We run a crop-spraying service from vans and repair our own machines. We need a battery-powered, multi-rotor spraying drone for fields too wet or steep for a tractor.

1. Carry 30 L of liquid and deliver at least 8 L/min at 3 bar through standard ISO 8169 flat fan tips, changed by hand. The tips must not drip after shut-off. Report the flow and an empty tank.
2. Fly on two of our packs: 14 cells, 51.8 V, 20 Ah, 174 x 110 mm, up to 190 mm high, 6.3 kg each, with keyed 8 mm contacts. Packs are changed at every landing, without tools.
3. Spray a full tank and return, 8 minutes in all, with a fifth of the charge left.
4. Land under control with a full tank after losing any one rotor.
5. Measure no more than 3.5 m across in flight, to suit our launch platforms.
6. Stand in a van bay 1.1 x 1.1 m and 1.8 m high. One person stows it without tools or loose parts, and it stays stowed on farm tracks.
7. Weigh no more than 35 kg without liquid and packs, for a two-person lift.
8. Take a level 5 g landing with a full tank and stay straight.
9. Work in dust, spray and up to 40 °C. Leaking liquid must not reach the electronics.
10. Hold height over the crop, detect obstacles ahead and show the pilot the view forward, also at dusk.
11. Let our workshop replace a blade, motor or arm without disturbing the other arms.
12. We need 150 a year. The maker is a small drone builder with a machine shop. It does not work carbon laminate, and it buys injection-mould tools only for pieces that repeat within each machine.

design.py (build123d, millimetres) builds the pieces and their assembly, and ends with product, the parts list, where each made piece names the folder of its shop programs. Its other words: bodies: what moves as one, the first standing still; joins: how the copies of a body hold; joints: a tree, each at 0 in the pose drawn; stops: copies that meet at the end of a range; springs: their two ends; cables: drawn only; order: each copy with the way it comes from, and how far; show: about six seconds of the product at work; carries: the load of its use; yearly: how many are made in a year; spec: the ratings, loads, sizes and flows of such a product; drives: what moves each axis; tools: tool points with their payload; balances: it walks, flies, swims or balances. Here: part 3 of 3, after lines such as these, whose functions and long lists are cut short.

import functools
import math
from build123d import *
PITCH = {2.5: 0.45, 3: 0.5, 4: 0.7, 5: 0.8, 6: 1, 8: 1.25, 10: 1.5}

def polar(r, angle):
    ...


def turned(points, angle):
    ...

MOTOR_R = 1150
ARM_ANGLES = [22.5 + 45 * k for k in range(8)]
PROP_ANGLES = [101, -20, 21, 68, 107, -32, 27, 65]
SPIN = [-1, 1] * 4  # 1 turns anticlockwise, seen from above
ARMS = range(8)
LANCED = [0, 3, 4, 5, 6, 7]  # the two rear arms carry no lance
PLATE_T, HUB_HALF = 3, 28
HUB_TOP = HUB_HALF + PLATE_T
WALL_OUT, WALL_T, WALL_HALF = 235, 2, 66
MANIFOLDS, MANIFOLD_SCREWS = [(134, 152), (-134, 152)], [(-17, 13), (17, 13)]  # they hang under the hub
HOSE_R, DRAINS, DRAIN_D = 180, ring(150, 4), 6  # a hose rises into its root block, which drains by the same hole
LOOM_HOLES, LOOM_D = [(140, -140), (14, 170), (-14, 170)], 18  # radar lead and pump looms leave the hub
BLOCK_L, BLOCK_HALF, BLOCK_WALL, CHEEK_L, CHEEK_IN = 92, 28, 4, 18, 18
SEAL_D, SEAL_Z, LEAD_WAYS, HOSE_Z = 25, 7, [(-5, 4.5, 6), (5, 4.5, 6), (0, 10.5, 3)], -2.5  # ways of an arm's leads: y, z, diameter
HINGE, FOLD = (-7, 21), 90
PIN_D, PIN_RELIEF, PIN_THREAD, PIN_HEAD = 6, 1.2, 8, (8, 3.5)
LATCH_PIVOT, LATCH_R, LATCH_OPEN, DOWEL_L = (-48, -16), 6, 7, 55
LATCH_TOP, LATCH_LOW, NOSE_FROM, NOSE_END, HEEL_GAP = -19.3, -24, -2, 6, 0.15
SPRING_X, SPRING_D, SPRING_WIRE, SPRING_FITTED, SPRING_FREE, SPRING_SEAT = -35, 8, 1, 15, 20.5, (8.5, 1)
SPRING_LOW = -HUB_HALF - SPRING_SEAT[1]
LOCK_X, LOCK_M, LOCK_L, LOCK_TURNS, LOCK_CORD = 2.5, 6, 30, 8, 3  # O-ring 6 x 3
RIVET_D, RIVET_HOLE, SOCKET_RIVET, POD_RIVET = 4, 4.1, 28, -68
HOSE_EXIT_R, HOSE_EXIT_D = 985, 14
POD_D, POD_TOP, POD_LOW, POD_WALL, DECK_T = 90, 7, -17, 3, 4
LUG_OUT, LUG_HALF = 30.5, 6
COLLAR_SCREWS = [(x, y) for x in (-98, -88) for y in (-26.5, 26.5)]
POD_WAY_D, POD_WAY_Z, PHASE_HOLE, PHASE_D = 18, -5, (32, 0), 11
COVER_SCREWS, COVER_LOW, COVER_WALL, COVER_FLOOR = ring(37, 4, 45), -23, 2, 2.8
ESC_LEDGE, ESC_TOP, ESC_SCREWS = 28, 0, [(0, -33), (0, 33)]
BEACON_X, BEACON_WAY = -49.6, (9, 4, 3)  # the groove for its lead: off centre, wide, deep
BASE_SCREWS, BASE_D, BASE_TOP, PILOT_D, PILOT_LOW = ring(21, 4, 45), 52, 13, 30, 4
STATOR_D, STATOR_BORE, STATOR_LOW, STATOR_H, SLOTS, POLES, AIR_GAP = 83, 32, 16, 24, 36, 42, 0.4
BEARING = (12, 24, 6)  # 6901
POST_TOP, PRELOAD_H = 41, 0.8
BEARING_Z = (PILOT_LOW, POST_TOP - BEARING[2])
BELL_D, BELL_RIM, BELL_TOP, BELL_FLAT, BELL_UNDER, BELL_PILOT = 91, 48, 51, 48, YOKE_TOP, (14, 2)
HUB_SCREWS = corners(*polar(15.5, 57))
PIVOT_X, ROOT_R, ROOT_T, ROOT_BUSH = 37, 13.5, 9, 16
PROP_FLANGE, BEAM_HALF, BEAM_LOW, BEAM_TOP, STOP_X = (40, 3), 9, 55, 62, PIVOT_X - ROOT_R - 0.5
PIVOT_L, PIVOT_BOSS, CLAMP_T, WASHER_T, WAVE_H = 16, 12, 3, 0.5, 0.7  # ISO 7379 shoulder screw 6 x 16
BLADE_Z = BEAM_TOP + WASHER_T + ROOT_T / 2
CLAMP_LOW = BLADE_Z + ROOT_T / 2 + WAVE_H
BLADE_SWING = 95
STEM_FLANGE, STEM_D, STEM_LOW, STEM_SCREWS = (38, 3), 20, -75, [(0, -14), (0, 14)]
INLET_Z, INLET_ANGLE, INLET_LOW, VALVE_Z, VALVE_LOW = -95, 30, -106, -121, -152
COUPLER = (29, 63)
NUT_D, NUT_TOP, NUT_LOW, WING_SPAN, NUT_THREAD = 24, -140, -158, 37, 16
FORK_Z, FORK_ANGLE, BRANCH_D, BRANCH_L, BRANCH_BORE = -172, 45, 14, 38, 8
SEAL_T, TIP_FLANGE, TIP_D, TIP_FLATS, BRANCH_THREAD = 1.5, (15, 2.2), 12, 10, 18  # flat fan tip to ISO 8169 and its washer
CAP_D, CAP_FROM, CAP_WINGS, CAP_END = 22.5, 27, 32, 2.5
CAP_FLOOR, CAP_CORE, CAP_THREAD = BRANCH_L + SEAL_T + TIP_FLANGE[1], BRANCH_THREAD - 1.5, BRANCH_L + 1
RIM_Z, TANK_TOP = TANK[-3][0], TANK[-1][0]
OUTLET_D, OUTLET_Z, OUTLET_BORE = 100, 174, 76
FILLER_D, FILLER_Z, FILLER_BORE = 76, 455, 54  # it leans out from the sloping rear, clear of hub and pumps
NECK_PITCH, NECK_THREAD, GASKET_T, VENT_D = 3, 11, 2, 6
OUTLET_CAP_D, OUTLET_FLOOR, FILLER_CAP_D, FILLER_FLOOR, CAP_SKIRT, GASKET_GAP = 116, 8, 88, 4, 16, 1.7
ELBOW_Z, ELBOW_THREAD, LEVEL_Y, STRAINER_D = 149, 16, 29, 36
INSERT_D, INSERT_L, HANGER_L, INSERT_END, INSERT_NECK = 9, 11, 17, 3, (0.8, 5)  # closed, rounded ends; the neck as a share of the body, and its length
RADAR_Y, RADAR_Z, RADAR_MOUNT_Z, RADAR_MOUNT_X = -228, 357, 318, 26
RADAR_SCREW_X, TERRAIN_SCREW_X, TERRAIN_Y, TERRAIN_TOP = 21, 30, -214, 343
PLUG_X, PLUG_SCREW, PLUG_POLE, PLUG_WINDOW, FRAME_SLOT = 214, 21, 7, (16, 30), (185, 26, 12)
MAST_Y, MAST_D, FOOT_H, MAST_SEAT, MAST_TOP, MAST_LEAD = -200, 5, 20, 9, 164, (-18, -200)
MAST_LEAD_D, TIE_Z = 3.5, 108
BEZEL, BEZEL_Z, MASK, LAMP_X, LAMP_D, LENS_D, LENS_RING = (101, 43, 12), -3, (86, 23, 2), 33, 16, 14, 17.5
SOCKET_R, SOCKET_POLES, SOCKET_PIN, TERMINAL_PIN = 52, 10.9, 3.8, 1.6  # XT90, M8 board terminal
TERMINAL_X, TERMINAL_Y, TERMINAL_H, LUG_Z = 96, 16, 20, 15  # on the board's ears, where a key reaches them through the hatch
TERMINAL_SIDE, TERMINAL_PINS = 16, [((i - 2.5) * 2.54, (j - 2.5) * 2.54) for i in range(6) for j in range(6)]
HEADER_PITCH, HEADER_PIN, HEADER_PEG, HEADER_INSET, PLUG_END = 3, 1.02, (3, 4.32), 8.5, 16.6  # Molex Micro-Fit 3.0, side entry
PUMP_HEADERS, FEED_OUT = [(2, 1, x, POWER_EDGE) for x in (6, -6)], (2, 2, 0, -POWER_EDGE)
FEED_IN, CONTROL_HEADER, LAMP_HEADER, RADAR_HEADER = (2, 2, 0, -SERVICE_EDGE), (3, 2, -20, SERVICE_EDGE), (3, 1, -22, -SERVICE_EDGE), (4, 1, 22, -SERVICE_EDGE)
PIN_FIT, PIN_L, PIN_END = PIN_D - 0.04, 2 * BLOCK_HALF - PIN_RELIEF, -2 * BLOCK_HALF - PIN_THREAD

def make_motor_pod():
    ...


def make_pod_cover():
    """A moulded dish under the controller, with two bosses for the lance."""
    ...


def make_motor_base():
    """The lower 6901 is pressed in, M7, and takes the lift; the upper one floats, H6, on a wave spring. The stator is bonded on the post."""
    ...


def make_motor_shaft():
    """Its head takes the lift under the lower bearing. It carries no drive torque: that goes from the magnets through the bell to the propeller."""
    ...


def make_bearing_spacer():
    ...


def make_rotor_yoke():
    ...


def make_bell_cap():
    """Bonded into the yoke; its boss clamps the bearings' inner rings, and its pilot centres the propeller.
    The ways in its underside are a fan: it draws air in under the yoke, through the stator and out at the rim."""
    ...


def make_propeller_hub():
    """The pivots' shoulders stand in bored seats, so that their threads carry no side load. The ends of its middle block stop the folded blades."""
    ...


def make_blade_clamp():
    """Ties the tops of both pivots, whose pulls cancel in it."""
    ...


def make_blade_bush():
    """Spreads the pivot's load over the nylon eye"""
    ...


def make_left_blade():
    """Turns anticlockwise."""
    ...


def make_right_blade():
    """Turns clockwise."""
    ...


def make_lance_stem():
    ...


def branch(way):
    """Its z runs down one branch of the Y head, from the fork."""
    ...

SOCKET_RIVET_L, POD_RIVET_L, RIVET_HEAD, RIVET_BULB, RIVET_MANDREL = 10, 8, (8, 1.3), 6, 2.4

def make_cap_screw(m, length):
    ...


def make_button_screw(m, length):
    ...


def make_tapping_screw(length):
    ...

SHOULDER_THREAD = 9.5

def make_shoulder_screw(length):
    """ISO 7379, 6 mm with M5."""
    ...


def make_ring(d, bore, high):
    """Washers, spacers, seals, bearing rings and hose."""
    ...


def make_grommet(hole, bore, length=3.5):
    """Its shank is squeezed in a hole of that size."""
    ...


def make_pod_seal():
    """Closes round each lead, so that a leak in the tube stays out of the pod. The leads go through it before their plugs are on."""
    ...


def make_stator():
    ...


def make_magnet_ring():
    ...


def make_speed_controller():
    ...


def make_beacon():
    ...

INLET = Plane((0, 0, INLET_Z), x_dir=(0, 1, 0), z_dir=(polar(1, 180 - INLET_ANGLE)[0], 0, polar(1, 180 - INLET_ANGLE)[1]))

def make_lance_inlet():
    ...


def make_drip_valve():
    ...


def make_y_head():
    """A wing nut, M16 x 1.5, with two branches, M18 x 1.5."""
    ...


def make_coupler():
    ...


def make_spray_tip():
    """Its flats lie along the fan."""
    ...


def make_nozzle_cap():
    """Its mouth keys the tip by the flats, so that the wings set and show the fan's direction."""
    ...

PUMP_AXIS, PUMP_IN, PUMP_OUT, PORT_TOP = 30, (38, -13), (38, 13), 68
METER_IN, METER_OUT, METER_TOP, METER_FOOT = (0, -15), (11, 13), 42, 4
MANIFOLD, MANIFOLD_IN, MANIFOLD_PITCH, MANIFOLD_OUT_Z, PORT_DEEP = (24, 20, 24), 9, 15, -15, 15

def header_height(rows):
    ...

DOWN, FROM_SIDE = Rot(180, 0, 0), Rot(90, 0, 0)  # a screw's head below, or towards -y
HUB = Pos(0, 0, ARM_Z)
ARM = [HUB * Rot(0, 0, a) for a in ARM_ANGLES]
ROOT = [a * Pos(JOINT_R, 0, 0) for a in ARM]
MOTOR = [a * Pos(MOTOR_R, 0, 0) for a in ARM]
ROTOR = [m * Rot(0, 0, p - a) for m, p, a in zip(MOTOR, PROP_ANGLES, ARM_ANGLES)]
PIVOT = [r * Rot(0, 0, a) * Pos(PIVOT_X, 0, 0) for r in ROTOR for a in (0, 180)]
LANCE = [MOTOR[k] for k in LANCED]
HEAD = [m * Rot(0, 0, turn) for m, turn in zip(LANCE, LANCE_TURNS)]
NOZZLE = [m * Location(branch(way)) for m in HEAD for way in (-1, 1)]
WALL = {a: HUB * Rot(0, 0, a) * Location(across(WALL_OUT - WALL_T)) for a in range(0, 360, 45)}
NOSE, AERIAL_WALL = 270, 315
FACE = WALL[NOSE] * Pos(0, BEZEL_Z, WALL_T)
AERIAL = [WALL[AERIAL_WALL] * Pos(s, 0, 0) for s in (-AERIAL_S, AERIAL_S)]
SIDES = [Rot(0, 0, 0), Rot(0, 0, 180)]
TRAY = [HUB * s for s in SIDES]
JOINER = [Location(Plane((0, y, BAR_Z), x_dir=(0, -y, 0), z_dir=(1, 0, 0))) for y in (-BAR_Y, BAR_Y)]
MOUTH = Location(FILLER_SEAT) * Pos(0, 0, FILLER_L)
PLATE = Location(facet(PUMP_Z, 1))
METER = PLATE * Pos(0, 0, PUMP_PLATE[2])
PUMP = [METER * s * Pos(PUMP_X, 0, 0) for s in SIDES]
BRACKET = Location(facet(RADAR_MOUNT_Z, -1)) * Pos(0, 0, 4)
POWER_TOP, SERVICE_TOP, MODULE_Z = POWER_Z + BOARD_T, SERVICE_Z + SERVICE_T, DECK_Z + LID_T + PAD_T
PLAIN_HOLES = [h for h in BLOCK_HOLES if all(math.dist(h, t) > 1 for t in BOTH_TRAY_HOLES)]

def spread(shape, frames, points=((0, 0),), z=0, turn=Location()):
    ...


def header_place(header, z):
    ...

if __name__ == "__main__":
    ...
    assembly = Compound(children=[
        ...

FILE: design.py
        *spread(make_motor_pod(), MOTOR),  # Motor pod
        *spread(make_cap_screw(3, 12), MOTOR, COLLAR_SCREWS, LUG_HALF),  # Collar screw
        *spread(make_pod_seal(), MOTOR),  # Lead grommet
        *spread(make_grommet(PHASE_D, 9.5, DECK_T), MOTOR, [PHASE_HOLE], POD_TOP - DECK_T, DOWN),  # Phase grommet
        *spread(make_beacon(), MOTOR, [(BEACON_X, 0)], POD_LOW),  # Beacon
        *spread(make_speed_controller(), MOTOR),  # Speed controller
        *spread(make_button_screw(3, 8), MOTOR, ESC_SCREWS, ESC_TOP - 2, DOWN),  # Controller screw
        *spread(make_pod_cover(), MOTOR),  # Pod cover
        *spread(make_button_screw(3, 8), MOTOR, COVER_SCREWS, POD_LOW - COVER_WALL, DOWN),  # Cover screw
        *spread(make_motor_base(), MOTOR),  # Motor base
        *spread(make_button_screw(4, 10), MOTOR, BASE_SCREWS, POD_TOP - DECK_T, DOWN),  # Base screw
        *spread(make_stator(), MOTOR),  # Stator
        *spread(make_ring(BEARING[1], 16.4, BEARING[2]), [m * Pos(0, 0, z) for m in MOTOR for z in BEARING_Z]),  # Bearing outer
        *spread(make_ring(15.8, BEARING[0], BEARING[2]), [r * Pos(0, 0, z) for r in ROTOR for z in BEARING_Z]),  # Bearing inner
        *spread(make_ring(23.6, 20, PRELOAD_H), MOTOR, z=BEARING_Z[1] - PRELOAD_H),  # Preload spring
        *spread(make_bearing_spacer(), ROTOR, z=BEARING_Z[0] + BEARING[2]),  # Bearing spacer
        *spread(make_motor_shaft(), ROTOR),  # Motor shaft
        *spread(make_rotor_yoke(), ROTOR),  # Rotor yoke
        *spread(make_magnet_ring(), ROTOR),  # Magnet ring
        *spread(make_bell_cap(), ROTOR),  # Bell cap
        *spread(make_button_screw(5, 16), ROTOR, z=BELL_TOP + BELL_PILOT[1]),  # Bell screw
        *spread(make_propeller_hub(), ROTOR),  # Propeller hub
        *spread(make_cap_screw(3, 8), ROTOR, HUB_SCREWS, BELL_TOP + PROP_FLANGE[1]),  # Hub screw
        *spread(make_ring(2 * BEAM_HALF, PIN_D + 0.2, WASHER_T), PIVOT, z=BEAM_TOP),  # Blade washer
        *spread(make_left_blade(), [p for n, p in enumerate(PIVOT) if SPIN[n // 2] > 0], z=BLADE_Z),  # Left blade
        *spread(make_right_blade(), [p for n, p in enumerate(PIVOT) if SPIN[n // 2] < 0], z=BLADE_Z),  # Right blade
        *spread(make_blade_bush(), PIVOT, z=BLADE_Z),  # Blade bush
        *spread(make_ring(12, 6.4, WAVE_H), PIVOT, z=BLADE_Z + ROOT_T / 2),  # Wave washer
        *spread(make_blade_clamp(), ROTOR, z=CLAMP_LOW),  # Blade clamp
        *spread(make_shoulder_screw(PIVOT_L), PIVOT, z=CLAMP_LOW + CLAMP_T),  # Pivot screw
        *spread(make_lance_stem(), LANCE),  # Lance stem
        *spread(make_tapping_screw(9.5), LANCE, STEM_SCREWS, COVER_LOW - STEM_FLANGE[1], DOWN),  # Stem screw
        *spread(make_lance_inlet(), LANCE),  # Lance inlet
        *spread(make_drip_valve(), HEAD),  # Drip valve
        *spread(make_cap_screw(4, 12), LANCE, z=STEM_LOW + 3),  # Valve screw
        *spread(make_ring(8, 5, COUPLER[0] + 5), [m * Location(INLET) for m in LANCE], z=8),  # Lance hose
        *spread(make_coupler(), [m * Location(INLET) for m in LANCE]),  # Coupler
        *spread(make_ring(15, 6, SEAL_T + 0.3), LANCE, z=VALVE_LOW - SEAL_T),  # Head seal
        *spread(make_y_head(), HEAD),  # Y head
        *spread(make_ring(TIP_FLANGE[0], 5, SEAL_T + 0.3), NOZZLE, z=BRANCH_L - 0.3),  # Tip seal
        *spread(make_spray_tip(), NOZZLE, z=BRANCH_L + SEAL_T),  # Spray tip
        *spread(make_nozzle_cap(), NOZZLE),  # Nozzle cap
    ])


# ---- The product
def made(material, finish, **more):
    return {"material": material, "finish": finish, **more}


def bought(name, finish, grams=None, **more):
    return {"bought": name, "finish": finish, **({"grams": grams} if grams else {}), **more}


def thread(male, d, pitch, start, end):
    return {"male": male, "d": d, "pitch": pitch, "from": list(start), "to": list(end)}


def axial(male, d, pitch, z0, z1, x=0, y=0):
    return thread(male, d, pitch, (x, y, z0), (x, y, z1))


def along(plane, male, d, pitch, z0, z1):
    return thread(male, d, pitch, plane.from_local_coords((0, 0, z0)), plane.from_local_coords((0, 0, z1)))


def shoulder_screw(length, finish, grams):
    return bought(f"ISO 7379 shoulder screw 6 x {length}, M5, stainless A2", finish, grams, material="stainless steel 304", threads=[axial(True, 5, PITCH[5], -length, -length - SHOULDER_THREAD)])


LAMINATE, ALU, NYLON, STAINLESS = "phenolic laminate", "aluminium 6061-T6", "PA6-GF30", "stainless steel"
HARD_ALU, HARD_STEEL, BRASS = "aluminium 7075-T6", "stainless steel 420", "brass C360"
CARBON, BLACK, BRIGHT, PLASTIC, DARK, MILKY = "#302f2d plastic", "#1b1b1d anodised", "aluminium", "#19191b plastic", "#1b1b1d paint", "#e6e3e1 plastic"
PIECES = {
    "Lower plate": made(ALU, "#302f2d anodised"), "Upper plate": made(ALU, "#302f2d anodised"), "Side wall": made(LAMINATE, CARBON),
    "Camera wall": made(LAMINATE, PLASTIC), "Aerial wall": made(LAMINATE, CARBON), "Lid": made(LAMINATE, "#41423e plastic"), "Deck": made(LAMINATE, CARBON),
    "Hatch rim": made(LAMINATE, CARBON),
    "Tray floor": made(ALU, BLACK), "Tray frame": made(LAMINATE, "#41423e plastic"),
    "Lid gasket": made("foam", "black rubber"), "Damper pad": made("foam", "black rubber"),
    "Outlet gasket": made("rubber EPDM", "black rubber"), "Filler gasket": made("rubber EPDM", "black rubber"),
    "Root block": made(ALU, BRIGHT), "Arm socket": made(HARD_ALU, BRIGHT), "Latch spring": made("stainless steel 304", STAINLESS),
    "Latch": made(HARD_ALU, BRIGHT), "Thumb nut": made("stainless steel 303", STAINLESS),
    "Fold pin": made(HARD_STEEL, STAINLESS, threads=[axial(True, 5, PITCH[5], -PIN_L - PIN_RELIEF, PIN_END)]),
    "Hub post": made(ALU, BLACK), "Tray post": made(ALU, BLACK), "Mast foot": made(ALU, BLACK), "Mast": made(HARD_ALU, BLACK),
    "Skid": made(ALU, BRIGHT), "Skid joiner": made(HARD_ALU, BRIGHT), "Skid clamp": made(ALU, BLACK), "Tank hanger": made(ALU, BRIGHT),
    "Motor pod": made(ALU, BLACK), "Pod cover": made(NYLON, PLASTIC), "Motor base": made(ALU, BLACK), "Motor shaft": made(HARD_STEEL, STAINLESS),
    "Bearing spacer": made("stainless steel 303", STAINLESS), "Rotor yoke": made("mild steel S235", DARK), "Bell cap": made(ALU, BLACK),
    "Propeller hub": made(ALU, BLACK), "Blade clamp": made(ALU, BLACK), "Left blade": made(NYLON, "#2e2e2d plastic"), "Right blade": made(NYLON, "#2e2e2d plastic"),
    "Blade bush": made(BRASS, "brass"), "Lance stem": made(NYLON, PLASTIC),
    "Tank": made("HDPE", MILKY), "Outlet neck": made("HDPE", MILKY, threads=[axial(True, OUTLET_D, NECK_PITCH, 0, CAP_SKIRT)]),
    "Filler neck": made("HDPE", MILKY, threads=[axial(True, FILLER_D, NECK_PITCH, 0, CAP_SKIRT)]),
    "Outlet cap": made("PP", "#dfe83a plastic", threads=[axial(False, OUTLET_D, NECK_PITCH, CAP_SKIRT, CAP_SKIRT - NECK_THREAD)]),
    "Filler cap": made("PP", "#dfe83a plastic", threads=[axial(False, FILLER_D, NECK_PITCH, CAP_SKIRT, CAP_SKIRT - NECK_THREAD)]),
    "Pump plate": made(ALU, BRIGHT), "Radar bracket": made("PA12", PLASTIC), "Camera bezel": made("PA12", "#c9c9c6 paint"), "Camera mask": made("acrylic", "#0c0c0d plastic"),
    "Power board": made("FR4", "green plastic"), "Service board": made("FR4", "green plastic"),
}
for name, piece in PIECES.items():
    piece["folder"] = name.lower().replace(" ", "_")

# All screws that go into metal are set with medium thread locker; the lock screws are set to a gauge with the high-strength grade, and their thumb nuts run on wax.
SCREWS = {"Block screw": "ISO7380 M4x12", "Post screw": "ISO7380 M4x10", "Lid screw": "ISO4762 M3x8", "Tray screw": "ISO7380 M4x14", "Rail screw": "ISO7380 M3x10",
          "Socket screw": "ISO4762 M3x14", "Socket nut": "ISO10511 M3", "Foot screw": "ISO7380 M4x10", "Bezel screw": "TAPPING 2.9x9.5", "Stack screw": "ISO4762 M3x50",
          "Manifold screw": "ISO7380 M4x12", "Joiner screw": "ISO7380 M4x10", "Pinch screw": "ISO4762 M4x16", "Gear screw": "ISO7380 M4x10", "Board screw": "ISO4762 M3x12", "Fold nut": "ISO7040 M5",
          "Lock screw": "ISO7380 M6x30", "Hanger screw": "ISO4762 M6x40", "Plate screw": "ISO7380 M4x12", "Pump screw": "ISO4762 M4x10", "Meter screw": "ISO7380 M4x8", "Bracket screw": "ISO7380 M4x10",
          "Radar screw": "TAPPING 2.9x16", "Ear screw": "ISO4762 M4x16", "Collar screw": "ISO4762 M3x12", "Controller screw": "ISO7380 M3x8", "Cover screw": "ISO7380 M3x8",
          "Base screw": "ISO7380 M4x10", "Bell screw": "ISO7380 M5x16", "Hub screw": "ISO4762 M3x8", "Stem screw": "TAPPING 2.9x9.5", "Valve screw": "ISO4762 M4x12"}
BLACK_SCREWS = ("Block screw", "Lid screw", "Tray screw", "Rail screw", "Socket screw", "Pinch screw", "Stem screw")
PIECES |= {name: bought(size, "blackened stainless steel" if name in BLACK_SCREWS else STAINLESS) for name, size in SCREWS.items()}
MOTOR_KIT = "frameless outrunner motor 8324, 36 slots 42 poles, 100 rpm/V, 60 V 45 A, 3 kW peak"
STRAP_UNIT = "hook-and-loop battery strap 50 x 780 with its steel loop"
PUMP_UNIT = "diaphragm pump with brushless motor 12-14S 60 W, 5 L/min, with driver, PWM speed input, 5 bar bypass and 12 mm push-in ports"
HEADER_UNIT = "Micro-Fit 3.0 side-entry header with its keyed and latched plug, 5 A a pole, "
PIECES |= {
    "Arm tube": bought("woven carbon fibre tube 40 x 36, supplied cut and drilled", "#2a2926 plastic", 305),
    "Socket rivet": bought(f"ISO 15983 blind rivet {RIVET_D} x {SOCKET_RIVET_L}, stainless A2", STAINLESS, 1.2, material="stainless steel 304", set=True),
    "Pod rivet": bought(f"ISO 15983 blind rivet {RIVET_D} x {POD_RIVET_L}, stainless A2", "blackened stainless steel", 1.1, material="stainless steel 304", set=True),
    "Latch dowel": bought(f"ISO 8734 hardened dowel pin {PIN_D} x {DOWEL_L}, stainless C1", STAINLESS, 12, material=HARD_STEEL),
    "Lead seal": bought("slit three-way cable grommet for a 25 mm hole", "black rubber", 4, material="rubber EPDM"),
    "Cable tie": bought("cable tie 2.5 mm", PLASTIC, 0.2, material="PA6"),
    "Lock ring": bought("ORING 6x3", "black rubber", material="rubber FKM"), "Pivot screw": shoulder_screw(PIVOT_L, "blackened stainless steel", 8),
    "Fold bush": bought("flanged PTFE-lined plain bush 6 x 8 x 8, stainless back", STAINLESS, 1.7, material="stainless steel 304"),
    "Bearing outer": bought("BEARING 6901", STAINLESS), "Bearing inner": bought("BEARING 6901", STAINLESS),
    "Blade washer": bought("PTFE thrust washer 18 x 6.2 x 0.5", PLASTIC, 0.25, material="PTFE"), "Hanger washer": bought("ISO 7093 large washer M6, stainless A2", STAINLESS, 2.8, material="stainless steel 304"),
    "Wave washer": bought("wave spring washer 12 x 6.4, free height 1.5, 40 N at 0.7", STAINLESS, 0.2, material="stainless spring steel 301", flexible=True),
    "Preload spring": bought("wave spring for bearing 6901, 23.6 x 20, free height 2, 40 N at 0.8", STAINLESS, 0.3, material="stainless spring steel 301", flexible=True),
    "Stator": bought(MOTOR_KIT, "copper", 507), "Magnet ring": bought(MOTOR_KIT, "nickel", 77),
    "Speed controller": bought("potted sensorless speed controller 14S 80 A, 120 A peak", "#3b3d42 plastic", 90),
    "Beacon": bought("LED position light 5 V 1 W", "#e9e9e6 plastic", 3),
    "Grommet": bought("rubber grommet 14 x 12", "black rubber", 1, material="rubber EPDM"),
    "Lead grommet": bought("sleeved three-way cable grommet for an 18 mm hole", "black rubber", 5, material="rubber EPDM"),
    "Phase grommet": bought("rubber grommet 11 x 9.5", "black rubber", 0.3, material="rubber EPDM"), "Mast grommet": bought("rubber grommet 7 x 4", "black rubber", 0.3, material="rubber EPDM"),
    "Vent valve": bought("duckbill check valve for a 6 mm hole", "black rubber", 0.3, material="rubber FKM"), "Hub grommet": bought("rubber grommet 18 x 15", "black rubber", 1, material="rubber EPDM"),
    "Lance inlet": bought("push-in lance adapter 8 mm, M10 x 1 outlet, M4 top", PLASTIC, 9, material="acetal (POM)",
                          threads=[axial(False, 4, PITCH[4], STEM_LOW, STEM_LOW - 11), axial(False, 10, 1, INLET_LOW, INLET_LOW + 7)]),
    "Drip valve": bought("anti-drip nozzle body with diaphragm check valve 0.5 bar, M10 x 1 sealed inlet, M16 x 1.5", PLASTIC, 22, material="PP",
                         threads=[axial(True, 10, 1, INLET_LOW, INLET_LOW + 6), axial(True, NUT_THREAD, 1.5, VALVE_LOW, NUT_TOP + 2)]),
    "Y head": bought("90 degree twin nozzle adapter, M16 x 1.5 wing nut, 2 x M18 x 1.5", PLASTIC, 13, material="PP",
                     threads=[axial(False, NUT_THREAD, 1.5, NUT_TOP, VALVE_LOW), *(along(branch(way), True, BRANCH_THREAD, 1.5, CAP_FROM - 1, BRANCH_L) for way in (-1, 1))]),
    "Lance hose": bought("polyurethane hose 8 x 5", "#e8e8e8 plastic", 1.5, material="TPU", tube=8),
    "Coupler": bought("push-in coupler 8 mm", "#1d1d2c plastic", 6, material="acetal (POM)"),
    "Head seal": bought("flat seal 15 x 6 x 1.8", "black rubber", 0.4, material="rubber FKM"), "Tip seal": bought("flat seal 15 x 5 x 1.8", "black rubber", 0.3, material="rubber FKM"),
    "Spray tip": bought("flat fan spray tip 110-02 to ISO 8169, 0.8 L/min at 3 bar", "#e08a2c plastic", 1.5, material="acetal (POM)"),
    "Nozzle cap": bought("winged screw cap for ISO 8169 tips, M18 x 1.5", "#e07b1c plastic", 3.5, material="PP", threads=[axial(False, BRANCH_THREAD, 1.5, CAP_FROM, CAP_THREAD)]),
    "Tank insert": bought("closed-end knurled insert M4 for rotational moulding", STAINLESS, 3.5, material="stainless steel 304", threads=[axial(False, 4, PITCH[4], 0, INSERT_END - INSERT_L)]),
    "Hanger insert": bought("closed-end knurled insert M6, 20 mm, for rotational moulding", STAINLESS, 34, material="stainless steel 304", threads=[axial(False, 6, PITCH[6], 0, INSERT_END - HANGER_L)]),
    "Elbow": bought("push-in elbow 12 mm, M16 x 1.5, with seal", "#1d1d2c plastic", 22, material="acetal (POM)", threads=[axial(True, ELBOW_THREAD, 1.5, 0, OUTLET_FLOOR + 8)]),
    "Strainer": bought("suction strainer 50 mesh, M16 x 1.5", STAINLESS, 12, material="stainless steel 304", threads=[axial(False, ELBOW_THREAD, 1.5, 0, 7)]),
    "Filler screen": bought("filler screen basket 53 mm, 20 mesh", "white plastic", 8, material="PP"),
    "Level probe": bought("capacitive level switch 5 V, M10, with seal", PLASTIC, 14, material="PP", threads=[axial(True, 10, PITCH[10], 0, OUTLET_FLOOR + 2)]),
    "Pump case": bought(PUMP_UNIT, PLASTIC, 310), "Pump rotor": bought(PUMP_UNIT, STAINLESS, 80),
    "Flow meter": bought("turbine flow meter 5 V, 1 to 12 L/min, twin outlet", PLASTIC, 70),
    "Manifold": bought("push-in manifold, 12 mm to 3 x 8 mm", MILKY, 40, threads=[axial(False, 4, PITCH[4], 0, -11, x, y) for x, y in MANIFOLD_SCREWS]),
    "Obstacle radar": bought("24 GHz obstacle radar 12 V 2 W, CAN", DARK, 85), "Terrain radar": bought("24 GHz terrain radar 12 V 1.5 W, CAN", PLASTIC, 75),
    "Camera": bought("FPV camera 19 x 19, 12 V 1 W", "#2c2c30 plastic", 14), "Lamp": bought("LED spot lamp 16 mm, 12 V 1.5 W", "#e9e2c4 plastic", 5),
    "Satellite antenna": bought("GNSS antenna with compass 5 V 0.5 W, CAN", "#2f1a1b plastic", 55),
    "Aerial": bought("2.4 GHz whip aerial with SMA elbow", PLASTIC, 9, threads=[axial(False, 6.35, 0.7, 0, 8)]),
    "Aerial socket": bought("SMA bulkhead socket", "brass", 3, threads=[axial(True, 6.35, 0.7, 0, WALL_T + 6)]),
    "Battery socket": bought("keyed anti-spark panel socket with 8 mm contacts, 60 V 110 A, 300 A peak", "#dca03c plastic", 36),
    "Arm plug": bought("XT90 board socket with its plug, 60 V 90 A peak", "#e8c020 plastic", 16), "Battery terminal": bought("M8 board terminal 16 x 16, 36 pins, 300 A, with its lug for 25 mm2", "brass", 30),
    "Terminal cap": bought("insulating boot for an M8 terminal", "black rubber", 3, material="rubber EPDM"),
    **{f"{job} header": bought(f"{HEADER_UNIT}{rows} x {poles} poles", PLASTIC, 2) for job, (poles, rows, *_) in
       {"Pump": PUMP_HEADERS[0], "Feed": FEED_IN, "Control": CONTROL_HEADER, "Lamp": LAMP_HEADER, "Radar": RADAR_HEADER}.items()},
    "Flight controller": bought("agricultural flight controller 12 V 5 W with gyroscopes, accelerometers and barometer", "#8c1c1c paint", 87),
    "Receiver": bought("2.4 GHz control and video receiver 12 V 3 W", "#3b3d42 plastic", 30),
    "Short spacer": bought("nylon spacer 6 x 3.2 x 5", "white plastic", 0.1, material="PA6"), "Long spacer": bought("nylon spacer 6 x 3.2 x 23", "white plastic", 0.6, material="PA6"),
    "Stack nut": bought("knurled self-clinching nut M3 for a 4.2 mm hole", STAINLESS, 0.3, material="stainless steel 303", threads=[axial(False, 3, PITCH[3], -1.5, 1.5)]),
    "Deck spacer": bought("nylon spacer 6 x 3.2 x 12", "white plastic", 0.3, material="PA6"),
    "Strap": bought(STRAP_UNIT, "#111114 fabric", 40, material="fabric", flexible=True), "Buckle": bought(STRAP_UNIT, STAINLESS, 7),
}


def copies(name, count, group=0):
    """The names of a piece's copies in that group of so many."""
    return [f"{name}-{group * count + n + 1}" for n in range(count)]


def one(name, k):
    return f"{name}-{k + 1}"


def spot(frame, x=0, y=0, z=0):
    return [round(v, 3) for v in (frame * Pos(x, y, z)).position]


def way(frame, x=0, y=0, z=0):
    return [round(v, 6) for v in ((frame * Pos(x, y, z)).position - frame.position).normalized()]


def blade_copy(n):
    k = n // 2
    return one("Left blade" if SPIN[k] > 0 else "Right blade", k // 2 * 2 + n % 2)


ON_ARM = {"Arm socket": 1, "Fold bush": 2, "Ear screw": 1, "Arm tube": 1, "Motor pod": 1, "Collar screw": 4, "Beacon": 1, "Lead grommet": 1, "Speed controller": 1, "Controller screw": 2,
          "Pod cover": 1, "Cover screw": 4, "Motor base": 1, "Base screw": 4, "Stator": 1, "Bearing outer": 2, "Preload spring": 1, "Phase grommet": 1,
          "Lock screw": 1, "Lock ring": 1, "Socket rivet": 2, "Pod rivet": 2}
ON_LANCE = {"Grommet": 1, "Lance stem": 1, "Stem screw": 2, "Lance inlet": 1, "Drip valve": 1, "Valve screw": 1, "Lance hose": 1, "Coupler": 1, "Head seal": 1, "Y head": 1,
            "Tip seal": 2, "Spray tip": 2, "Nozzle cap": 2}
ON_ROTOR = {"Bearing inner": 2, "Bearing spacer": 1, "Motor shaft": 1, "Rotor yoke": 1, "Magnet ring": 1, "Bell cap": 1, "Bell screw": 1, "Propeller hub": 1, "Hub screw": 4,
            "Blade washer": 2, "Wave washer": 2, "Blade clamp": 1, "Pivot screw": 2}
UNLOCKED = 360 * LOCK_TURNS
ON_POWER_BOARD = copies("Arm plug", 8) + copies("Battery terminal", 4) + copies("Pump header", 2) + ["Feed header-1"]
ON_SERVICE_BOARD = ["Feed header-2", "Control header-1", "Lamp header-1", "Radar header-1"]
TANK_INSERTS = copies("Tank insert", 14) + copies("Hanger insert", 4)
bodies, joints, stops, springs, drives = {"hub": ["Lower plate-1"]}, [], [], [], []
joins = [["Hatch rim-1", "Upper plate-1", "glue"], ["Mast-1", "Mast foot-1", "glue"], ["Satellite antenna-1", "Mast-1", "glue"], ["Camera mask-1", "Camera bezel-1", "glue"], ["Camera-1", "Camera bezel-1", "glue"],
         ["Damper pad-1", "Deck-1", "glue"], ["Flight controller-1", "Damper pad-1", "glue"], ["Receiver-1", "Damper pad-1", "glue"],
         *([c, "Camera bezel-1", "glue"] for c in copies("Lamp", 2)),
         *([c, "Power board-1", "solder"] for c in ON_POWER_BOARD), *([c, "Service board-1", "solder"] for c in ON_SERVICE_BOARD),
         *([one("Terminal cap", n), one("Battery terminal", n), "press"] for n in range(4)), ["Cable tie-1", "Mast-1", "tie"],
         *([c, "Lower plate-1", "press"] for c in copies("Hub grommet", 3) + copies("Grommet", 6, 1)), ["Outlet neck-1", "Tank-1", "weld"], ["Filler neck-1", "Tank-1", "weld"],
         ["Vent valve-1", "Filler cap-1", "press"], ["Mast grommet-1", "Upper plate-1", "press"], *([c, "Lower plate-1", "press"] for c in copies("Stack nut", 6)),
         *([one("Skid clamp", n), one("Skid", n // 2), "clamp"] for n in range(4)),
         # The straps are looped round the trays and close with hook and loop
         *([one("Strap", n), one("Tray frame", n), "tie"] for n in range(2))]
for k in ARMS:
    n = k + 1
    arm, rotor, socket, block, tube, pod = f"arm {n}", f"rotor {n}", one("Arm socket", k), one("Root block", k), one("Arm tube", k), one("Motor pod", k)
    bodies[arm] = [c for name, count in ON_ARM.items() for c in copies(name, count, k)]
    bodies[rotor] = [c for name, count in ON_ROTOR.items() for c in copies(name, count, k)]
    latch, lock, pawl = f"latch {n}", f"lock {n}", one("Latch", k)
    bodies[latch], bodies[lock] = [pawl], [one("Thumb nut", k)]
    springs.append({"copy": one("Latch spring", k), "from": ["hub", spot(ROOT[k], SPRING_X, 0, SPRING_LOW)], "to": [latch, spot(ROOT[k], SPRING_X, 0, SPRING_LOW + SPRING_FITTED)]})
    stops += [{"joint": latch, "at": 0, "between": [pawl, socket]}, {"joint": latch, "at": LATCH_OPEN, "between": [pawl, "Lower plate-1"]},
              {"joint": lock, "at": 0, "between": [*bodies[lock], pawl]}, {"joint": lock, "at": UNLOCKED, "between": [*bodies[lock], one("Lock ring", k)]}]
    joints += [{"name": latch, "type": "hinge", "on": "hub", "moves": latch, "at": spot(ROOT[k], LATCH_PIVOT[0], 0, LATCH_PIVOT[1]), "axis": way(ROOT[k], y=1),
                "range": [0, LATCH_OPEN], "after": {lock: UNLOCKED}},
               {"name": f"fold {n}", "type": "hinge", "on": "hub", "moves": arm, "at": spot(ROOT[k], HINGE[0], 0, HINGE[1]), "axis": way(ROOT[k], y=-1),
                "range": [0, FOLD], "after": {lock: UNLOCKED, latch: LATCH_OPEN}, "holds_by": [pawl, socket]},
               {"name": lock, "type": "screw", "on": arm, "moves": lock, "at": spot(ROOT[k], LOCK_X, 0, LATCH_LOW), "axis": [0, 0, -1], "pitch": PITCH[LOCK_M], "range": [0, UNLOCKED]},
               {"name": rotor, "type": "hinge", "on": arm, "moves": rotor, "at": spot(MOTOR[k], z=STATOR_LOW), "axis": [0, 0, SPIN[k]]}]
    stops += [{"joint": f"fold {n}", "at": at, "between": [socket, block]} for at in (0, FOLD)]
    drives.append({"joint": rotor, "by": [one("Stator", k), one("Magnet ring", k)], "rated": 4.3, "peak": 5.5, "speed": 27600})  # 0.0955 N m/A at 45 and 58 A
    for j in (2 * k, 2 * k + 1):
        name = f"blade {j + 1}"
        bodies[name] = [blade_copy(j), one("Blade bush", j)]
        joins.append([*bodies[name], "overmould"])
        joints.append({"name": name, "type": "hinge", "on": rotor, "moves": name, "at": spot(PIVOT[j], z=BLADE_Z), "axis": [0, 0, 1],
                       "range": [-BLADE_SWING, BLADE_SWING], "holds_by": [one("Wave washer", j), one("Blade bush", j)]})
        stops += [{"joint": name, "at": at, "between": [blade_copy(j), one("Propeller hub", k)]} for at in (-BLADE_SWING, BLADE_SWING)]
    joins += [[tube, socket, "clamp"], [tube, pod, "clamp"], [one("Beacon", k), pod, "glue"], [one("Lead grommet", k), pod, "press"], [one("Stator", k), one("Motor base", k), "glue"],
              [one("Bell cap", k), one("Rotor yoke", k), "glue"], [one("Magnet ring", k), one("Rotor yoke", k), "glue"],
              *([c, socket, "press"] for c in copies("Fold bush", 2, k)), [one("Bearing outer", 2 * k), one("Motor base", k), "press"], [one("Phase grommet", k), pod, "press"],
              [one("Latch dowel", k), block, "press"], [one("Lead seal", k), block, "press"]]
    if k in LANCED:
        j = LANCED.index(k)
        bodies[arm] += [c for name, count in ON_LANCE.items() for c in copies(name, count, j)]
        joins += [[one("Grommet", j), tube, "press"], [one("Lance hose", j), one("Lance inlet", j), "press"], [one("Lance hose", j), one("Coupler", j), "press"]]
for k, frame in enumerate(PUMP):
    name = f"pump {k + 1}"
    bodies[name] = [one("Pump rotor", k)]
    joints.append({"name": name, "type": "hinge", "on": "hub", "moves": name, "at": spot(frame, z=PUMP_AXIS), "axis": way(frame, x=1)})
    drives.append({"joint": name, "by": [one("Pump case", k), one("Pump rotor", k)], "rated": 0.19, "peak": 0.4, "speed": 18000})


# ---- Order of assembly
UP, BELOW = [0, 0, 1], [0, 0, -1]


def put(names, source=None, travel=40):
    names = [names] if isinstance(names, str) else names
    return {"put": names, **({"from": source, "travel": travel} if source else {})}


def group(name, steps, source, travel=40):
    return [{"group": name, "steps": steps}, put("@" + name, source, travel)]


def motor_steps(k):
    (low, high), (low_inner, high_inner) = copies("Bearing outer", 2, k), copies("Bearing inner", 2, k)
    bell = [put(one("Rotor yoke", k)), put(one("Bell cap", k), UP), put(one("Magnet ring", k), BELOW)]
    return [put(one("Motor base", k)), put([low, low_inner], BELOW), put(one("Bearing spacer", k), UP), put(one("Preload spring", k), UP), put([high, high_inner], UP), put(one("Stator", k), UP),
            put(one("Motor shaft", k), BELOW, 50), *group(f"bell {k + 1}", bell, UP, 50), put(one("Bell screw", k), UP)]


def lance_steps(k):
    j, frame = LANCED.index(k), MOTOR[k]
    inlet = way(frame * Location(INLET), z=1)
    steps = [put(one("Lance stem", j)), put(one("Lance inlet", j), BELOW), put(one("Valve screw", j), UP, 70), put(one("Lance hose", j), inlet), put(one("Coupler", j), inlet)]
    head = [put(one("Y head", j)), put(one("Head seal", j), UP)]
    for n in (2 * j, 2 * j + 1):
        head += [put(one(name, n), way(NOZZLE[n], z=1)) for name in ("Tip seal", "Spray tip", "Nozzle cap")]
    return [*group(f"lance {k + 1}", steps, BELOW), put(copies("Stem screw", 2, j), BELOW, 20), put(one("Drip valve", j), BELOW), *group(f"head {k + 1}", head, BELOW)]


def joint_steps(k):
    near, far, outward = way(ARM[k], y=-1), way(ARM[k], y=1), way(ARM[k], x=1)
    socket = [put(one("Arm socket", k)), put(one("Fold bush", 2 * k), near), put(one("Fold bush", 2 * k + 1), far)]
    lock = [put(one("Lock screw", k)), put(one("Lock ring", k), UP), put(one("Thumb nut", k), UP)]
    steps = [put(one("Root block", k)), {"put": [one("Latch", k)], "path": [[6 * v for v in outward], [0, 0, 70]]}, put(one("Latch dowel", k), near, 60),
             *group(f"socket {k + 1}", socket, UP, 70), put(one("Fold pin", k), near, 70), put(one("Fold nut", k), far), *group(f"lock {k + 1}", lock, BELOW)]
    return group(f"joint {k + 1}", steps, UP, 80)


def arm_steps(k):
    inward, near, far = way(ARM[k], x=-1), way(ARM[k], y=-1), way(ARM[k], y=1)

    def rivets(name):
        return [put(c, source, 15) for c, source in zip(copies(name, 2, k), (near, far))]

    steps = [put(one("Motor pod", k)), put(one("Phase grommet", k), BELOW), *group(f"motor {k + 1}", motor_steps(k), UP), put(copies("Base screw", 4, k), BELOW), put(one("Speed controller", k), BELOW),
             put(copies("Controller screw", 2, k), BELOW), put(one("Beacon", k), BELOW), put(one("Pod cover", k), BELOW), put(copies("Cover screw", 4, k), BELOW),
             put(one("Lead grommet", k), inward, 60), put(one("Arm tube", k), inward, 70), put(copies("Collar screw", 4, k), UP), *rivets("Pod rivet")]
    if k in LANCED:
        steps += [put(one("Grommet", LANCED.index(k)), BELOW), *lance_steps(k)]
    past_post = [42 * u + 6 * v for u, v in zip(inward, near if k % 2 else far)]
    return [*group(f"arm {k + 1}", steps, way(ARM[k], x=1), 70), put(one("Ear screw", k), near), *rivets("Socket rivet"),
            {"put": [one("Lead seal", k)], "path": [[12 * v for v in inward], past_post, [0, 0, 70]]}]


REAR, NOSE_WAY = way(PLATE, z=1), [0, -1, 0]
outlet_steps = [put("Outlet cap-1"), put("Outlet gasket-1", UP), put("Elbow-1", BELOW), put("Strainer-1", UP), put("Level probe-1", BELOW, 60)]
LEAN = way(MOUTH, z=1)
# The inserts are screwed into the mould, and the powder that is poured in melts round them.
tank_steps = [put(TANK_INSERTS), {"put": ["Tank-1"], "in_place": "poured"}, put("Outlet neck-1", BELOW), put("Filler neck-1", LEAN), *group("outlet", outlet_steps, BELOW, 60),
              put("Filler screen-1", LEAN), put("Filler gasket-1", LEAN), put("Filler cap-1", LEAN), put("Vent valve-1", LEAN),
              put("Pump plate-1", REAR), put(copies("Plate screw", 4), REAR),
              *(put([one("Pump case", n), one("Pump rotor", n)], REAR) for n in range(2)), put(copies("Pump screw", 8), REAR, 70), put("Flow meter-1", REAR), put(copies("Meter screw", 2), REAR, 50),
              put("Radar bracket-1", way(BRACKET, z=1), 60), put(copies("Bracket screw", 2), way(BRACKET, z=1), 60), put("Obstacle radar-1", NOSE_WAY), put(copies("Radar screw", 2), NOSE_WAY),
              put("Terrain radar-1", NOSE_WAY, 60), put(copies("Radar screw", 2, 1), BELOW), put(copies("Tank hanger", 4), UP)]
gear_steps = [put("Skid-1", [1, 0, 0], 120), put(copies("Skid joiner", 2), [-1, 0, 0], 170), put("Skid-2", [-1, 0, 0], 120),
              *(put(copies("Joiner screw", 2, n), way(JOINER[n], x=1)) for n in range(2)), *(put(copies("Pinch screw", 2, n), way(SIDES[n], y=1), 25) for n in range(2))]
camera_steps = [put("Camera bezel-1"), put("Camera-1", [0, 1, 0]), put(copies("Lamp", 2), NOSE_WAY), put("Camera mask-1", NOSE_WAY), put("Camera wall-1", [0, 1, 0]), put(copies("Bezel screw", 4), [0, 1, 0])]
power_steps = [put("Power board-1"), put(ON_POWER_BOARD, UP)]
service_steps = [put("Service board-1"), put(ON_SERVICE_BOARD, UP)]
aerial_steps = [put("Aerial wall-1"), put(copies("Aerial socket", 2), way(WALL[AERIAL_WALL], z=-1))]
roof_steps = [put("Upper plate-1"), put("Mast foot-1", UP), put("Foot screw-1", BELOW), put("Mast grommet-1", UP), put(copies("Tray frame", 2), UP), put(copies("Battery socket", 2), UP),
              put(copies("Socket screw", 4), UP), put(copies("Socket nut", 4), BELOW)]
# Bell and hub are balanced together, and the two blades of a rotor are paired within 0.2 g.
order = [put("Lower plate-1"), put(copies("Stack nut", 6), BELOW), put(copies("Skid clamp", 4), BELOW), put(copies("Gear screw", 8), UP), put(copies("Latch spring", 8), UP),
         *(step for k in ARMS for step in joint_steps(k)), put(copies("Block screw", len(PLAIN_HOLES)), BELOW), put(copies("Hub post", 12), UP), put(copies("Post screw", 12), BELOW),
         put(copies("Tray floor", 2), BELOW), put(copies("Tray screw", 8), BELOW), put(copies("Tray post", 8), UP), put(copies("Rail screw", 8), BELOW),
         put(copies("Hub grommet", 3), UP, 70), put(copies("Grommet", 6, 1), BELOW), put(copies("Manifold", 2), BELOW), put(copies("Manifold screw", 4), UP, 70),
         put(copies("Short spacer", 6), UP, 70), *group("power board", power_steps, UP, 70), put(copies("Board screw", 2), UP, 70),
         put(copies("Long spacer", 4), UP, 70), *group("service board", service_steps, UP),
         put(copies("Deck spacer", 4), UP), put("Deck-1", UP), put(copies("Stack screw", 4), UP, 70),
         put("Damper pad-1", UP), put(["Flight controller-1", "Receiver-1"], UP),
         *gear_steps, *group("tank", tank_steps, BELOW, 600), put(copies("Hanger washer", 4), UP, 70), put(copies("Hanger screw", 4), UP, 110),
         put(copies("Side wall", 6), UP, 70), *group("camera wall", camera_steps, UP, 70), *group("aerial wall", aerial_steps, UP, 70), *group("roof", roof_steps, UP),
         put(copies("Block screw", len(PLAIN_HOLES), 1), UP), put(copies("Tray screw", 8, 1), UP), put(copies("Rail screw", 8, 1), UP),
         *(step for k in ARMS for step in arm_steps(k)), put(copies("Terminal cap", 4), UP, 70),
         put("Hatch rim-1", UP), put("Lid gasket-1", UP), put("Lid-1", UP), put(copies("Lid screw", 12), UP), put("Mast-1", UP), put("Satellite antenna-1", UP), put(copies("Aerial", 2), way(WALL[AERIAL_WALL], z=1), 15),
         put(copies("Buckle", 2), UP), {"put": copies("Strap", 2), "in_place": "threaded"}, {"put": ["Cable tie-1"], "in_place": "tied"},
         put(copies("Propeller hub", 8), UP), put(copies("Hub screw", 32), UP), put(copies("Blade washer", 16), UP),
         *(step for n in range(16) for step in group(f"moulding {n + 1}", [put(one("Blade bush", n)), put(blade_copy(n), UP)], UP)),
         put(copies("Wave washer", 16), UP), put(copies("Blade clamp", 8), UP), put(copies("Pivot screw", 16), UP)]

# ---- Leads and hoses
# A rotor gives 94 N in loaded hover (3,600 rpm, 3.3 N m) and, on full packs, 155 N at most (4,600 rpm, the controller's limit, 5.3 N m): 1.6 times the take-off weight of 77 kg; 1.47 times on half-spent ones.
# 51.8 V (58.8 V full), 220 A in loaded hover and 460 A at most: two 14S packs in parallel, one in each tray, each with its own protection and fuse.
#   Keyed battery sockets, both wired alike -> 25 mm2 pairs -> power board. The sockets are the isolator; disarming by radio stops motors and pumps.
#   Power board -> XT90 -> sleeved 6 mm2 pair -> each speed controller (27 A, 58 A peak) -> three phase leads -> stator. No brakes, no encoders.
#   Power board -> a 4 A fuse for each pump -> its driver (1.2 A, 2.5 A peak).
#   Power board -> two feeds, each with a 2 A fuse -> service board. Behind a diode, a capacitor holds each feed up while another fuse blows.
# 12 V, 1 A, from either of two converters, one on each feed: flight controller, receiver, camera.
# 12 V, 1 A, from a third converter: both radars and, through a switch, both lamps.
# 5 V, 1 A, from the flight controller: satellite antenna, flow meter, level probe. Each speed controller feeds its own beacon.
# Signals: flight controller -> a three-core lead to each speed controller, a PWM lead to each pump, and a loom to the service board with the radars' CAN and the lamps' output.
# Liquid: strainer -> elbow -> flow meter -> two pumps -> two manifolds under the hub -> six unbroken hoses through root blocks and tubes -> drip valves -> twelve tips.
#   The controller sets the pumps' speed by the flow meter and the ground speed: 5.5 L/min at 1 bar to 9.5 L/min at 3 bar.
RED, LEAD_BLACK, SIGNAL, HOSE = "#b5211b rubber", "black rubber", "#8d8d8d rubber", "#e4e4e2 plastic"
WORLD = Location()


def run(body, frame, *nodes):
    """Nodes are a place and a heading in that frame."""
    return [[body, spot(frame, *node[:3]), way(frame, *node[3:])] for node in nodes]


def cable(d, finish, *runs):
    return {"d": d, "finish": finish, "through": [node for part in runs for node in part]}


def through_fold(k, y, z, lay):
    """From the root block into the tube, where three and a half loose turns, begun at the angle lay, hold the slack for the fold."""
    turns = [(340 + 37 * n, *turned([polar(11.5, lay)], 90 * n)[0], 37, *turned([polar(18, lay + 90)], 90 * n)[0]) for n in range(15)]
    return run("hub", ARM[k], (226, y, z, 1, 0, 0)) + run(f"arm {k + 1}", ARM[k], (280, y, z, 1, 0, 0), *turns)


def through_seal(k, y, z):
    return run("hub", ROOT[k], (-BLOCK_L - 4, y, z, 1, 0, 0))


def plugged(header, z, heading, x=0):
    """At the back of a header's plug: 1 leaves it, -1 arrives."""
    return run("hub", header_place(header, z), (x, PLUG_END, header_height(header[1]) / 2 + 0.3, 0, heading, 0))


PORT_Z, PLUG_Z = MODULE_Z + 7, POWER_TOP + 5
# Under the hub, from the right manifold to the rear side arm, the front side arm and the nose arm: outlet, then places and headings
HOSE_WAYS = [(1, [(156, 98, -58, 0.3, -1, 0)]), (0, [(138, 60, -47, 0.15, -1, 0), (158, -36, -62, 0.25, -1, 0)]), (-1, [(119, -90, -46, 0, -1, 0), (95, -146, -61, -1, -0.8, 0)])]
# The right pump is the left one turned about: its inlet is the upper port, so its hoses cross, and its leads go round to the lower flank
SUCTION_WAYS = {1: (-72, METER_OUT[1], 124, -1, 0, 0), -1: (72, 0, 118, 1, -0.2, 0)}
DELIVERY_WAYS = {1: [(146, 338, 252, 0.3, 1, 0.6), (150, 364, 335, -0.1, -0.4, 1)], -1: [(-128, 345, 274, 0, 1, 0.55), (-128, 364, 335, 0, -0.4, 1)]}


def into_pump(pump, s, x):
    over = [(x, 23, PUMP_AXIS + 50, 0, 1, 0), (x, 48, PUMP_AXIS + 25, 0, 0, -1)] if s > 0 else []
    return run("hub", pump, *over, (x, 23, PUMP_AXIS, 0, -1, 0))


cables = []
for k in ARMS:
    arm, (east, north) = f"arm {k + 1}", polar(1, ARM_ANGLES[k])
    s = math.copysign(1, east)
    for (y, z, d), finish in zip(LEAD_WAYS, (RED, LEAD_BLACK)):
        pole = math.copysign(1, y)
        cables.append(cable(d, finish, run("hub", ARM[k], (SOCKET_R + 28, pole * SOCKET_POLES / 2, PLUG_Z, 1, 0, 0)), through_seal(k, y, z), through_fold(k, y, z, 90 - pole * 70),
                            run(arm, MOTOR[k], *((x, -pole * u, w, 1, 0, 0) for x, u, w in ((-240, 11, -4), (-150, 11, -4), (-66, 4, -7), (-18, 4, -7))))))
    port, (y, z, d) = 16 + (20 if abs(north) > 0.5 else 7) * math.copysign(1, north), LEAD_WAYS[2]
    cables.append(cable(d, SIGNAL, run("hub", HUB, (s * 26, port, PORT_Z, s, 0, 0), (s * 40, port + 4 * north, PORT_Z, s, north, 0)), run("hub", ARM[k], (112, 0, 18, 1, 0, -0.3)), through_seal(k, y, z),
                        through_fold(k, y, z, 90), run(arm, MOTOR[k], (-240, -8, -11, 1, 0, 0), (-160, -8, -11, 1, 0, 0), (-122, 0, -1.8, 1, 0, 0.2), (-66, 0, -1.8, 1, 0, 0), (-18, 0, -1.8, 1, 0, 0))))
    for x, y in ((31, -2.6), (34.2, 0), (31, 2.6)):
        cables.append(cable(3, LEAD_BLACK, run(arm, MOTOR[k], (18, 2 * y, -7.5, 1, 0, 0), (x, y, 4, 0, 0, 1), (x, y, STATOR_LOW - 3, 0, 0, 1))))
    cables.append(cable(1.6, SIGNAL, run(arm, MOTOR[k], *((x, BEACON_WAY[0], z, 1, 0, 0) for x, z in ((BEACON_X + 1, POD_LOW + 1.6), (-38, POD_LOW + 1.6), (-18, -8))))))
    if k in LANCED:
        outlet, nodes = HOSE_WAYS[(north < 0) + (north < -0.5)]
        manifold = HUB * Pos(*MANIFOLDS[s < 0], -HUB_TOP)
        start = (run("hub", manifold, *((s * outlet * MANIFOLD_PITCH, deep - MANIFOLD[1], MANIFOLD_OUT_Z, 0, -1, 0) for deep in (PORT_DEEP, 0)))
                 + run("hub", HUB, *((s * x, y, z, s * u, v, w) for x, y, z, u, v, w in nodes))
                 + run("hub", ARM[k], (HOSE_R, 0, -HUB_HALF - 1, 0, 0, 1), (HOSE_R + 27, 0, HOSE_Z, 1, 0, 0)))
        exit_x = HOSE_EXIT_R - MOTOR_R
        cables.append(cable(8, HOSE, start, through_fold(k, 0, HOSE_Z, -90), run(arm, MOTOR[k], (-240, 0, 10, 1, 0, 0), (exit_x - 26, 0, 6, 1, 0, -0.35), (exit_x, 0, -19.5, 0.35, 0, -1), (-120, 0, -46, 1, 0, -0.08)),
                            run(arm, MOTOR[k] * Location(INLET), (0, 0, COUPLER[1], 0, 0, -1), (0, 0, COUPLER[1] - 13, 0, 0, -1))))
for s, pump in zip((1, -1), PUMP[::-1]):
    for y, finish in ((1, RED), (-1, LEAD_BLACK)):
        cables.append(cable(9, finish, run("hub", TRAY[s < 0], (PLUG_X, y * PLUG_POLE, HUB_HALF, 0, 0, -1), (174, y * PLUG_POLE, -12, -1, 0, 0),
                                           (TERMINAL_X + TERMINAL_SIDE / 2, y * TERMINAL_Y, POWER_TOP + LUG_Z, -1, 0, 0))))
    cables.append(cable(12, HOSE, run("hub", METER, (-s * METER_OUT[0], METER_OUT[1], METER_TOP - 14, 0, 0, 1), (-s * METER_OUT[0], METER_OUT[1], METER_TOP + 6, 0, 0, 1), SUCTION_WAYS[s]),
                        run("hub", pump, (*PUMP_IN, PORT_TOP, 0, 0, -1), (*PUMP_IN, PORT_TOP - 14, 0, 0, -1))))
    cables.append(cable(12, HOSE, run("hub", pump, (*PUMP_OUT, PORT_TOP - 14, 0, 0, 1), (*PUMP_OUT, PORT_TOP, 0, 0, 1)),
                        run("hub", WORLD, *DELIVERY_WAYS[s], (s * 132, 240, 460, 0, -1, 0.8)),
                        run("hub", HUB * Pos(*MANIFOLDS[s < 0], -HUB_TOP), *((0, MANIFOLD_IN, deep - MANIFOLD[2], 0, 0, 1) for deep in (0, PORT_DEEP)))))
    loom_x, loom_y = LOOM_HOLES[1 + (s < 0)]
    cables.append(cable(5, LEAD_BLACK, plugged(PUMP_HEADERS[s < 0], POWER_TOP, 1), run("hub", HUB, (loom_x, 144, -8, 0, 1, 0), (loom_x, loom_y - 3, -HUB_TOP, 0, 0, -1)),
                        run("hub", WORLD, (s * 34, 178, 535, s, 0.3, -0.9), (s * 72, 240, 450, 0, 0.8, -1), (s * 62, 300, 372, 0, 0, -1)), into_pump(pump, s, -30)))
    cables.append(cable(2.5, SIGNAL, run("hub", HUB, (s * 20, 46, PORT_Z, 0, 1, 0), (loom_x + s * 3, 146, 2, 0, 1, -0.4), (loom_x + s * 3, loom_y + 2.5, -HUB_TOP, 0, 0, -1)),
                        run("hub", WORLD, (s * 39, 182, 536, s, 0.3, -0.9), (s * 77, 240, 450, 0, 0.8, -1), (s * 70, 300, 372, 0, 0, -1)), into_pump(pump, s, -20)))
    cables.append(cable(3, LEAD_BLACK, run("hub", FACE, (s * LAMP_X, 0, 2, 0, 0, -1), (s * LAMP_X, 0, -10, 0, 0, -1)), run("hub", HUB, (s * 6, -170, 0, 0, 1, 0)), plugged(LAMP_HEADER, SERVICE_TOP, -1, -s * 2)))
for s, frame in zip((-1, 1), AERIAL):
    cables.append(cable(2, LEAD_BLACK, run("hub", frame, (0, 0, -6, 0, 0, -1)), run("hub", HUB, (122 + 3 * s, -122 + 3 * s, 8, -1, 1, 0), (98, -78 + 3 * s, 16, -1, 1, 0.2), (23, -33 + 4 * s, MODULE_Z + 6, -1, 0, 0))))
cables += [
    cable(12, "#cfcfcc plastic", run("hub", WORLD, (-12, 0, ELBOW_Z, -1, 0, 0), (-30, 0, ELBOW_Z, -1, 0, 0), (-118, 8, 178, -1, 0.2, 0.8), (-150, 70, 225, 0, 1, 0.4), (-110, 210, 205, 0.5, 1, -0.5)),
          run("hub", METER, (30, -40, 125, -1, 0.7, -0.2), (*METER_IN, METER_TOP + 10, 0, 0, -1), (*METER_IN, METER_TOP - 14, 0, 0, -1))),
    cable(7, LEAD_BLACK, run("hub", WORLD, (63, RADAR_Y - 8, RADAR_Z, 1, 0, 0), (130, -226, 368, 1, 0.25, 0.35), (194, -176, 430, 0.15, 0.3, 1), (172, -150, 505, -0.45, 0.2, 1)),
          run("hub", HUB, (*LOOM_HOLES[0], -HUB_TOP, 0, 0, 1), (116, -120, -2, -1, 0.6, 0.1), (60, -104, 8, -1, 0.3, 0)), plugged(RADAR_HEADER, SERVICE_TOP, -1)),
    cable(3, LEAD_BLACK, run("hub", WORLD, (41, TERRAIN_Y, TERRAIN_TOP - 9, 1, 0, 0), (53, TERRAIN_Y - 4, TERRAIN_TOP + 3, 0, -0.3, 1), (53, RADAR_Y, RADAR_Z, 0, -1, 0.3))),
    cable(MAST_LEAD_D, LEAD_BLACK, run("hub", HUB, (12, MAST_Y, MAST_TOP, 0, 0, -1), (9, MAST_Y, 144, -0.4, 0, -1), (0, MAST_Y + 5, 126, -0.4, 0, -1),
                                       (-(MAST_D + MAST_LEAD_D) / 2, MAST_Y, TIE_Z, 0, 0, -1), (*MAST_LEAD, HUB_TOP, 0, 0, -1),
                                       (-12, -180, 14, 0.2, 1, 0), (-10, -120, 16, 0, 1, 0), (-44, -40, PORT_Z, -0.2, 1, 0), (-26, -7.3, PORT_Z, 1, 0.1, 0))),
    cable(3, LEAD_BLACK, run("hub", FACE, (0, 0, -14, 0, 0, -1)), run("hub", HUB, (0, -130, 8, 0, 1, 0.1), (0, -46, MODULE_Z + 6, 0, 1, 0))),
    cable(3, SIGNAL, run("hub", HUB, (0, -20, MODULE_Z + 6, 0, 1, 0), (0, -14, MODULE_Z + 6, 0, 1, 0))),
    cable(4, SIGNAL, plugged(CONTROL_HEADER, SERVICE_TOP, 1), run("hub", HUB, (-10, 75, 17.5, 1, 0, 1), (0, 60, PORT_Z, 0, -1, 0), (0, 46, PORT_Z, 0, -1, 0))),
    *(cable(3, RED, plugged(FEED_OUT, POWER_TOP, 1, -x), run("hub", HUB, (x, -87, -5, 0, 0, 1), (x, -74, 7.5, 0, 1, 0)), plugged(FEED_IN, SERVICE_TOP, -1, -x)) for x in (-1.6, 1.6)),  # a pair for each feed
]
for s, end in ((1, run("hub", METER, (14, 27, 20, 0, -1, 0))), (-1, run("hub", WORLD, (30, 298, 283, 0, -0.4, -1), (6, 110, 180, 0, -1, -0.4), (0, LEVEL_Y + 6.5, OUTLET_Z - GASKET_GAP - OUTLET_FLOOR - 3, 0, -1, 0)))):
    cables.append(cable(3, LEAD_BLACK, run("hub", HUB, (-s * 12, 46, PORT_Z, 0, 1, 0), (-s * 11, 146, 2, 0, 1, -0.4), (-s * (LOOM_HOLES[1][0] - 3), LOOM_HOLES[1][1] + 2.5, -HUB_TOP, 0, 0, -1)),
                        run("hub", WORLD, (-s * 28, 182, 540, -s, 0.3, -0.6), (-s * 58, 240, 452, 0, 0.8, -1), (-s * 40, 298, 372, 0, 0, -1)), end))

PARKED = {f"rotor {k + 1}": 1440 + (SPIN[k] * (ARM_ANGLES[k] + 90 - PROP_ANGLES[k])) % 360 for k in ARMS}
BLADES_IN = {f"blade {n + 1}": -90 if n % 2 else 90 for n in range(16)}

LOCKS, LATCHES, FOLDS = ([f"{name} {k + 1}" for k in ARMS] for name in ("lock", "latch", "fold"))
OPEN, SHUT = ({"move": dict.fromkeys(LATCHES, angle), "seconds": 0.2} for angle in (LATCH_OPEN, 0))
show = [{"move": {**PARKED, "pump 1": 1440, "pump 2": 1440}, "seconds": 2.8, "steady": True},
        {"move": {**BLADES_IN, **dict.fromkeys(LOCKS, UNLOCKED)}, "seconds": 0.6},
        OPEN, {"move": dict.fromkeys(FOLDS, FOLD), "seconds": 1.2}, SHUT,
        OPEN, {"move": dict.fromkeys(FOLDS, 0), "seconds": 0.9}, SHUT,
        {"move": dict.fromkeys([*BLADES_IN, *LOCKS], 0), "seconds": 0.5}]

product = {
    "name": "Eight-rotor agricultural spraying drone, 30 L",
    "yearly": 150,
    "pieces": PIECES,
    "bodies": bodies,
    "joins": joins,
    "joints": joints,
    "stops": stops,
    "springs": springs,
    "drives": drives,
    "tools": [{"on": "Tank-1", "at": [0, 0, RIM_Z], "payload_kg": 30}],
    "balances": True,
    "cables": cables,
    "order": order,
    "show": show,
    "carries": [{"on": ["Tank-1"], "newtons": 300}, {"on": copies("Tray floor", 2), "newtons": 125}],
    "spec": {"grams": 33600,
             "volts": 51.8,
             "loads": [{"on": "Motor pod-1", "newtons": 155, "way": UP, "at": spot(MOTOR[0], z=POD_TOP)}],  # full thrust
             "flows": [{"of": "water", "bar": 3, "in": spot(LANCE[0] * Location(INLET), z=COUPLER[1] - 15), "out": spot(NOZZLE[0], z=CAP_FLOOR + 1), "bore": 4}]},
}
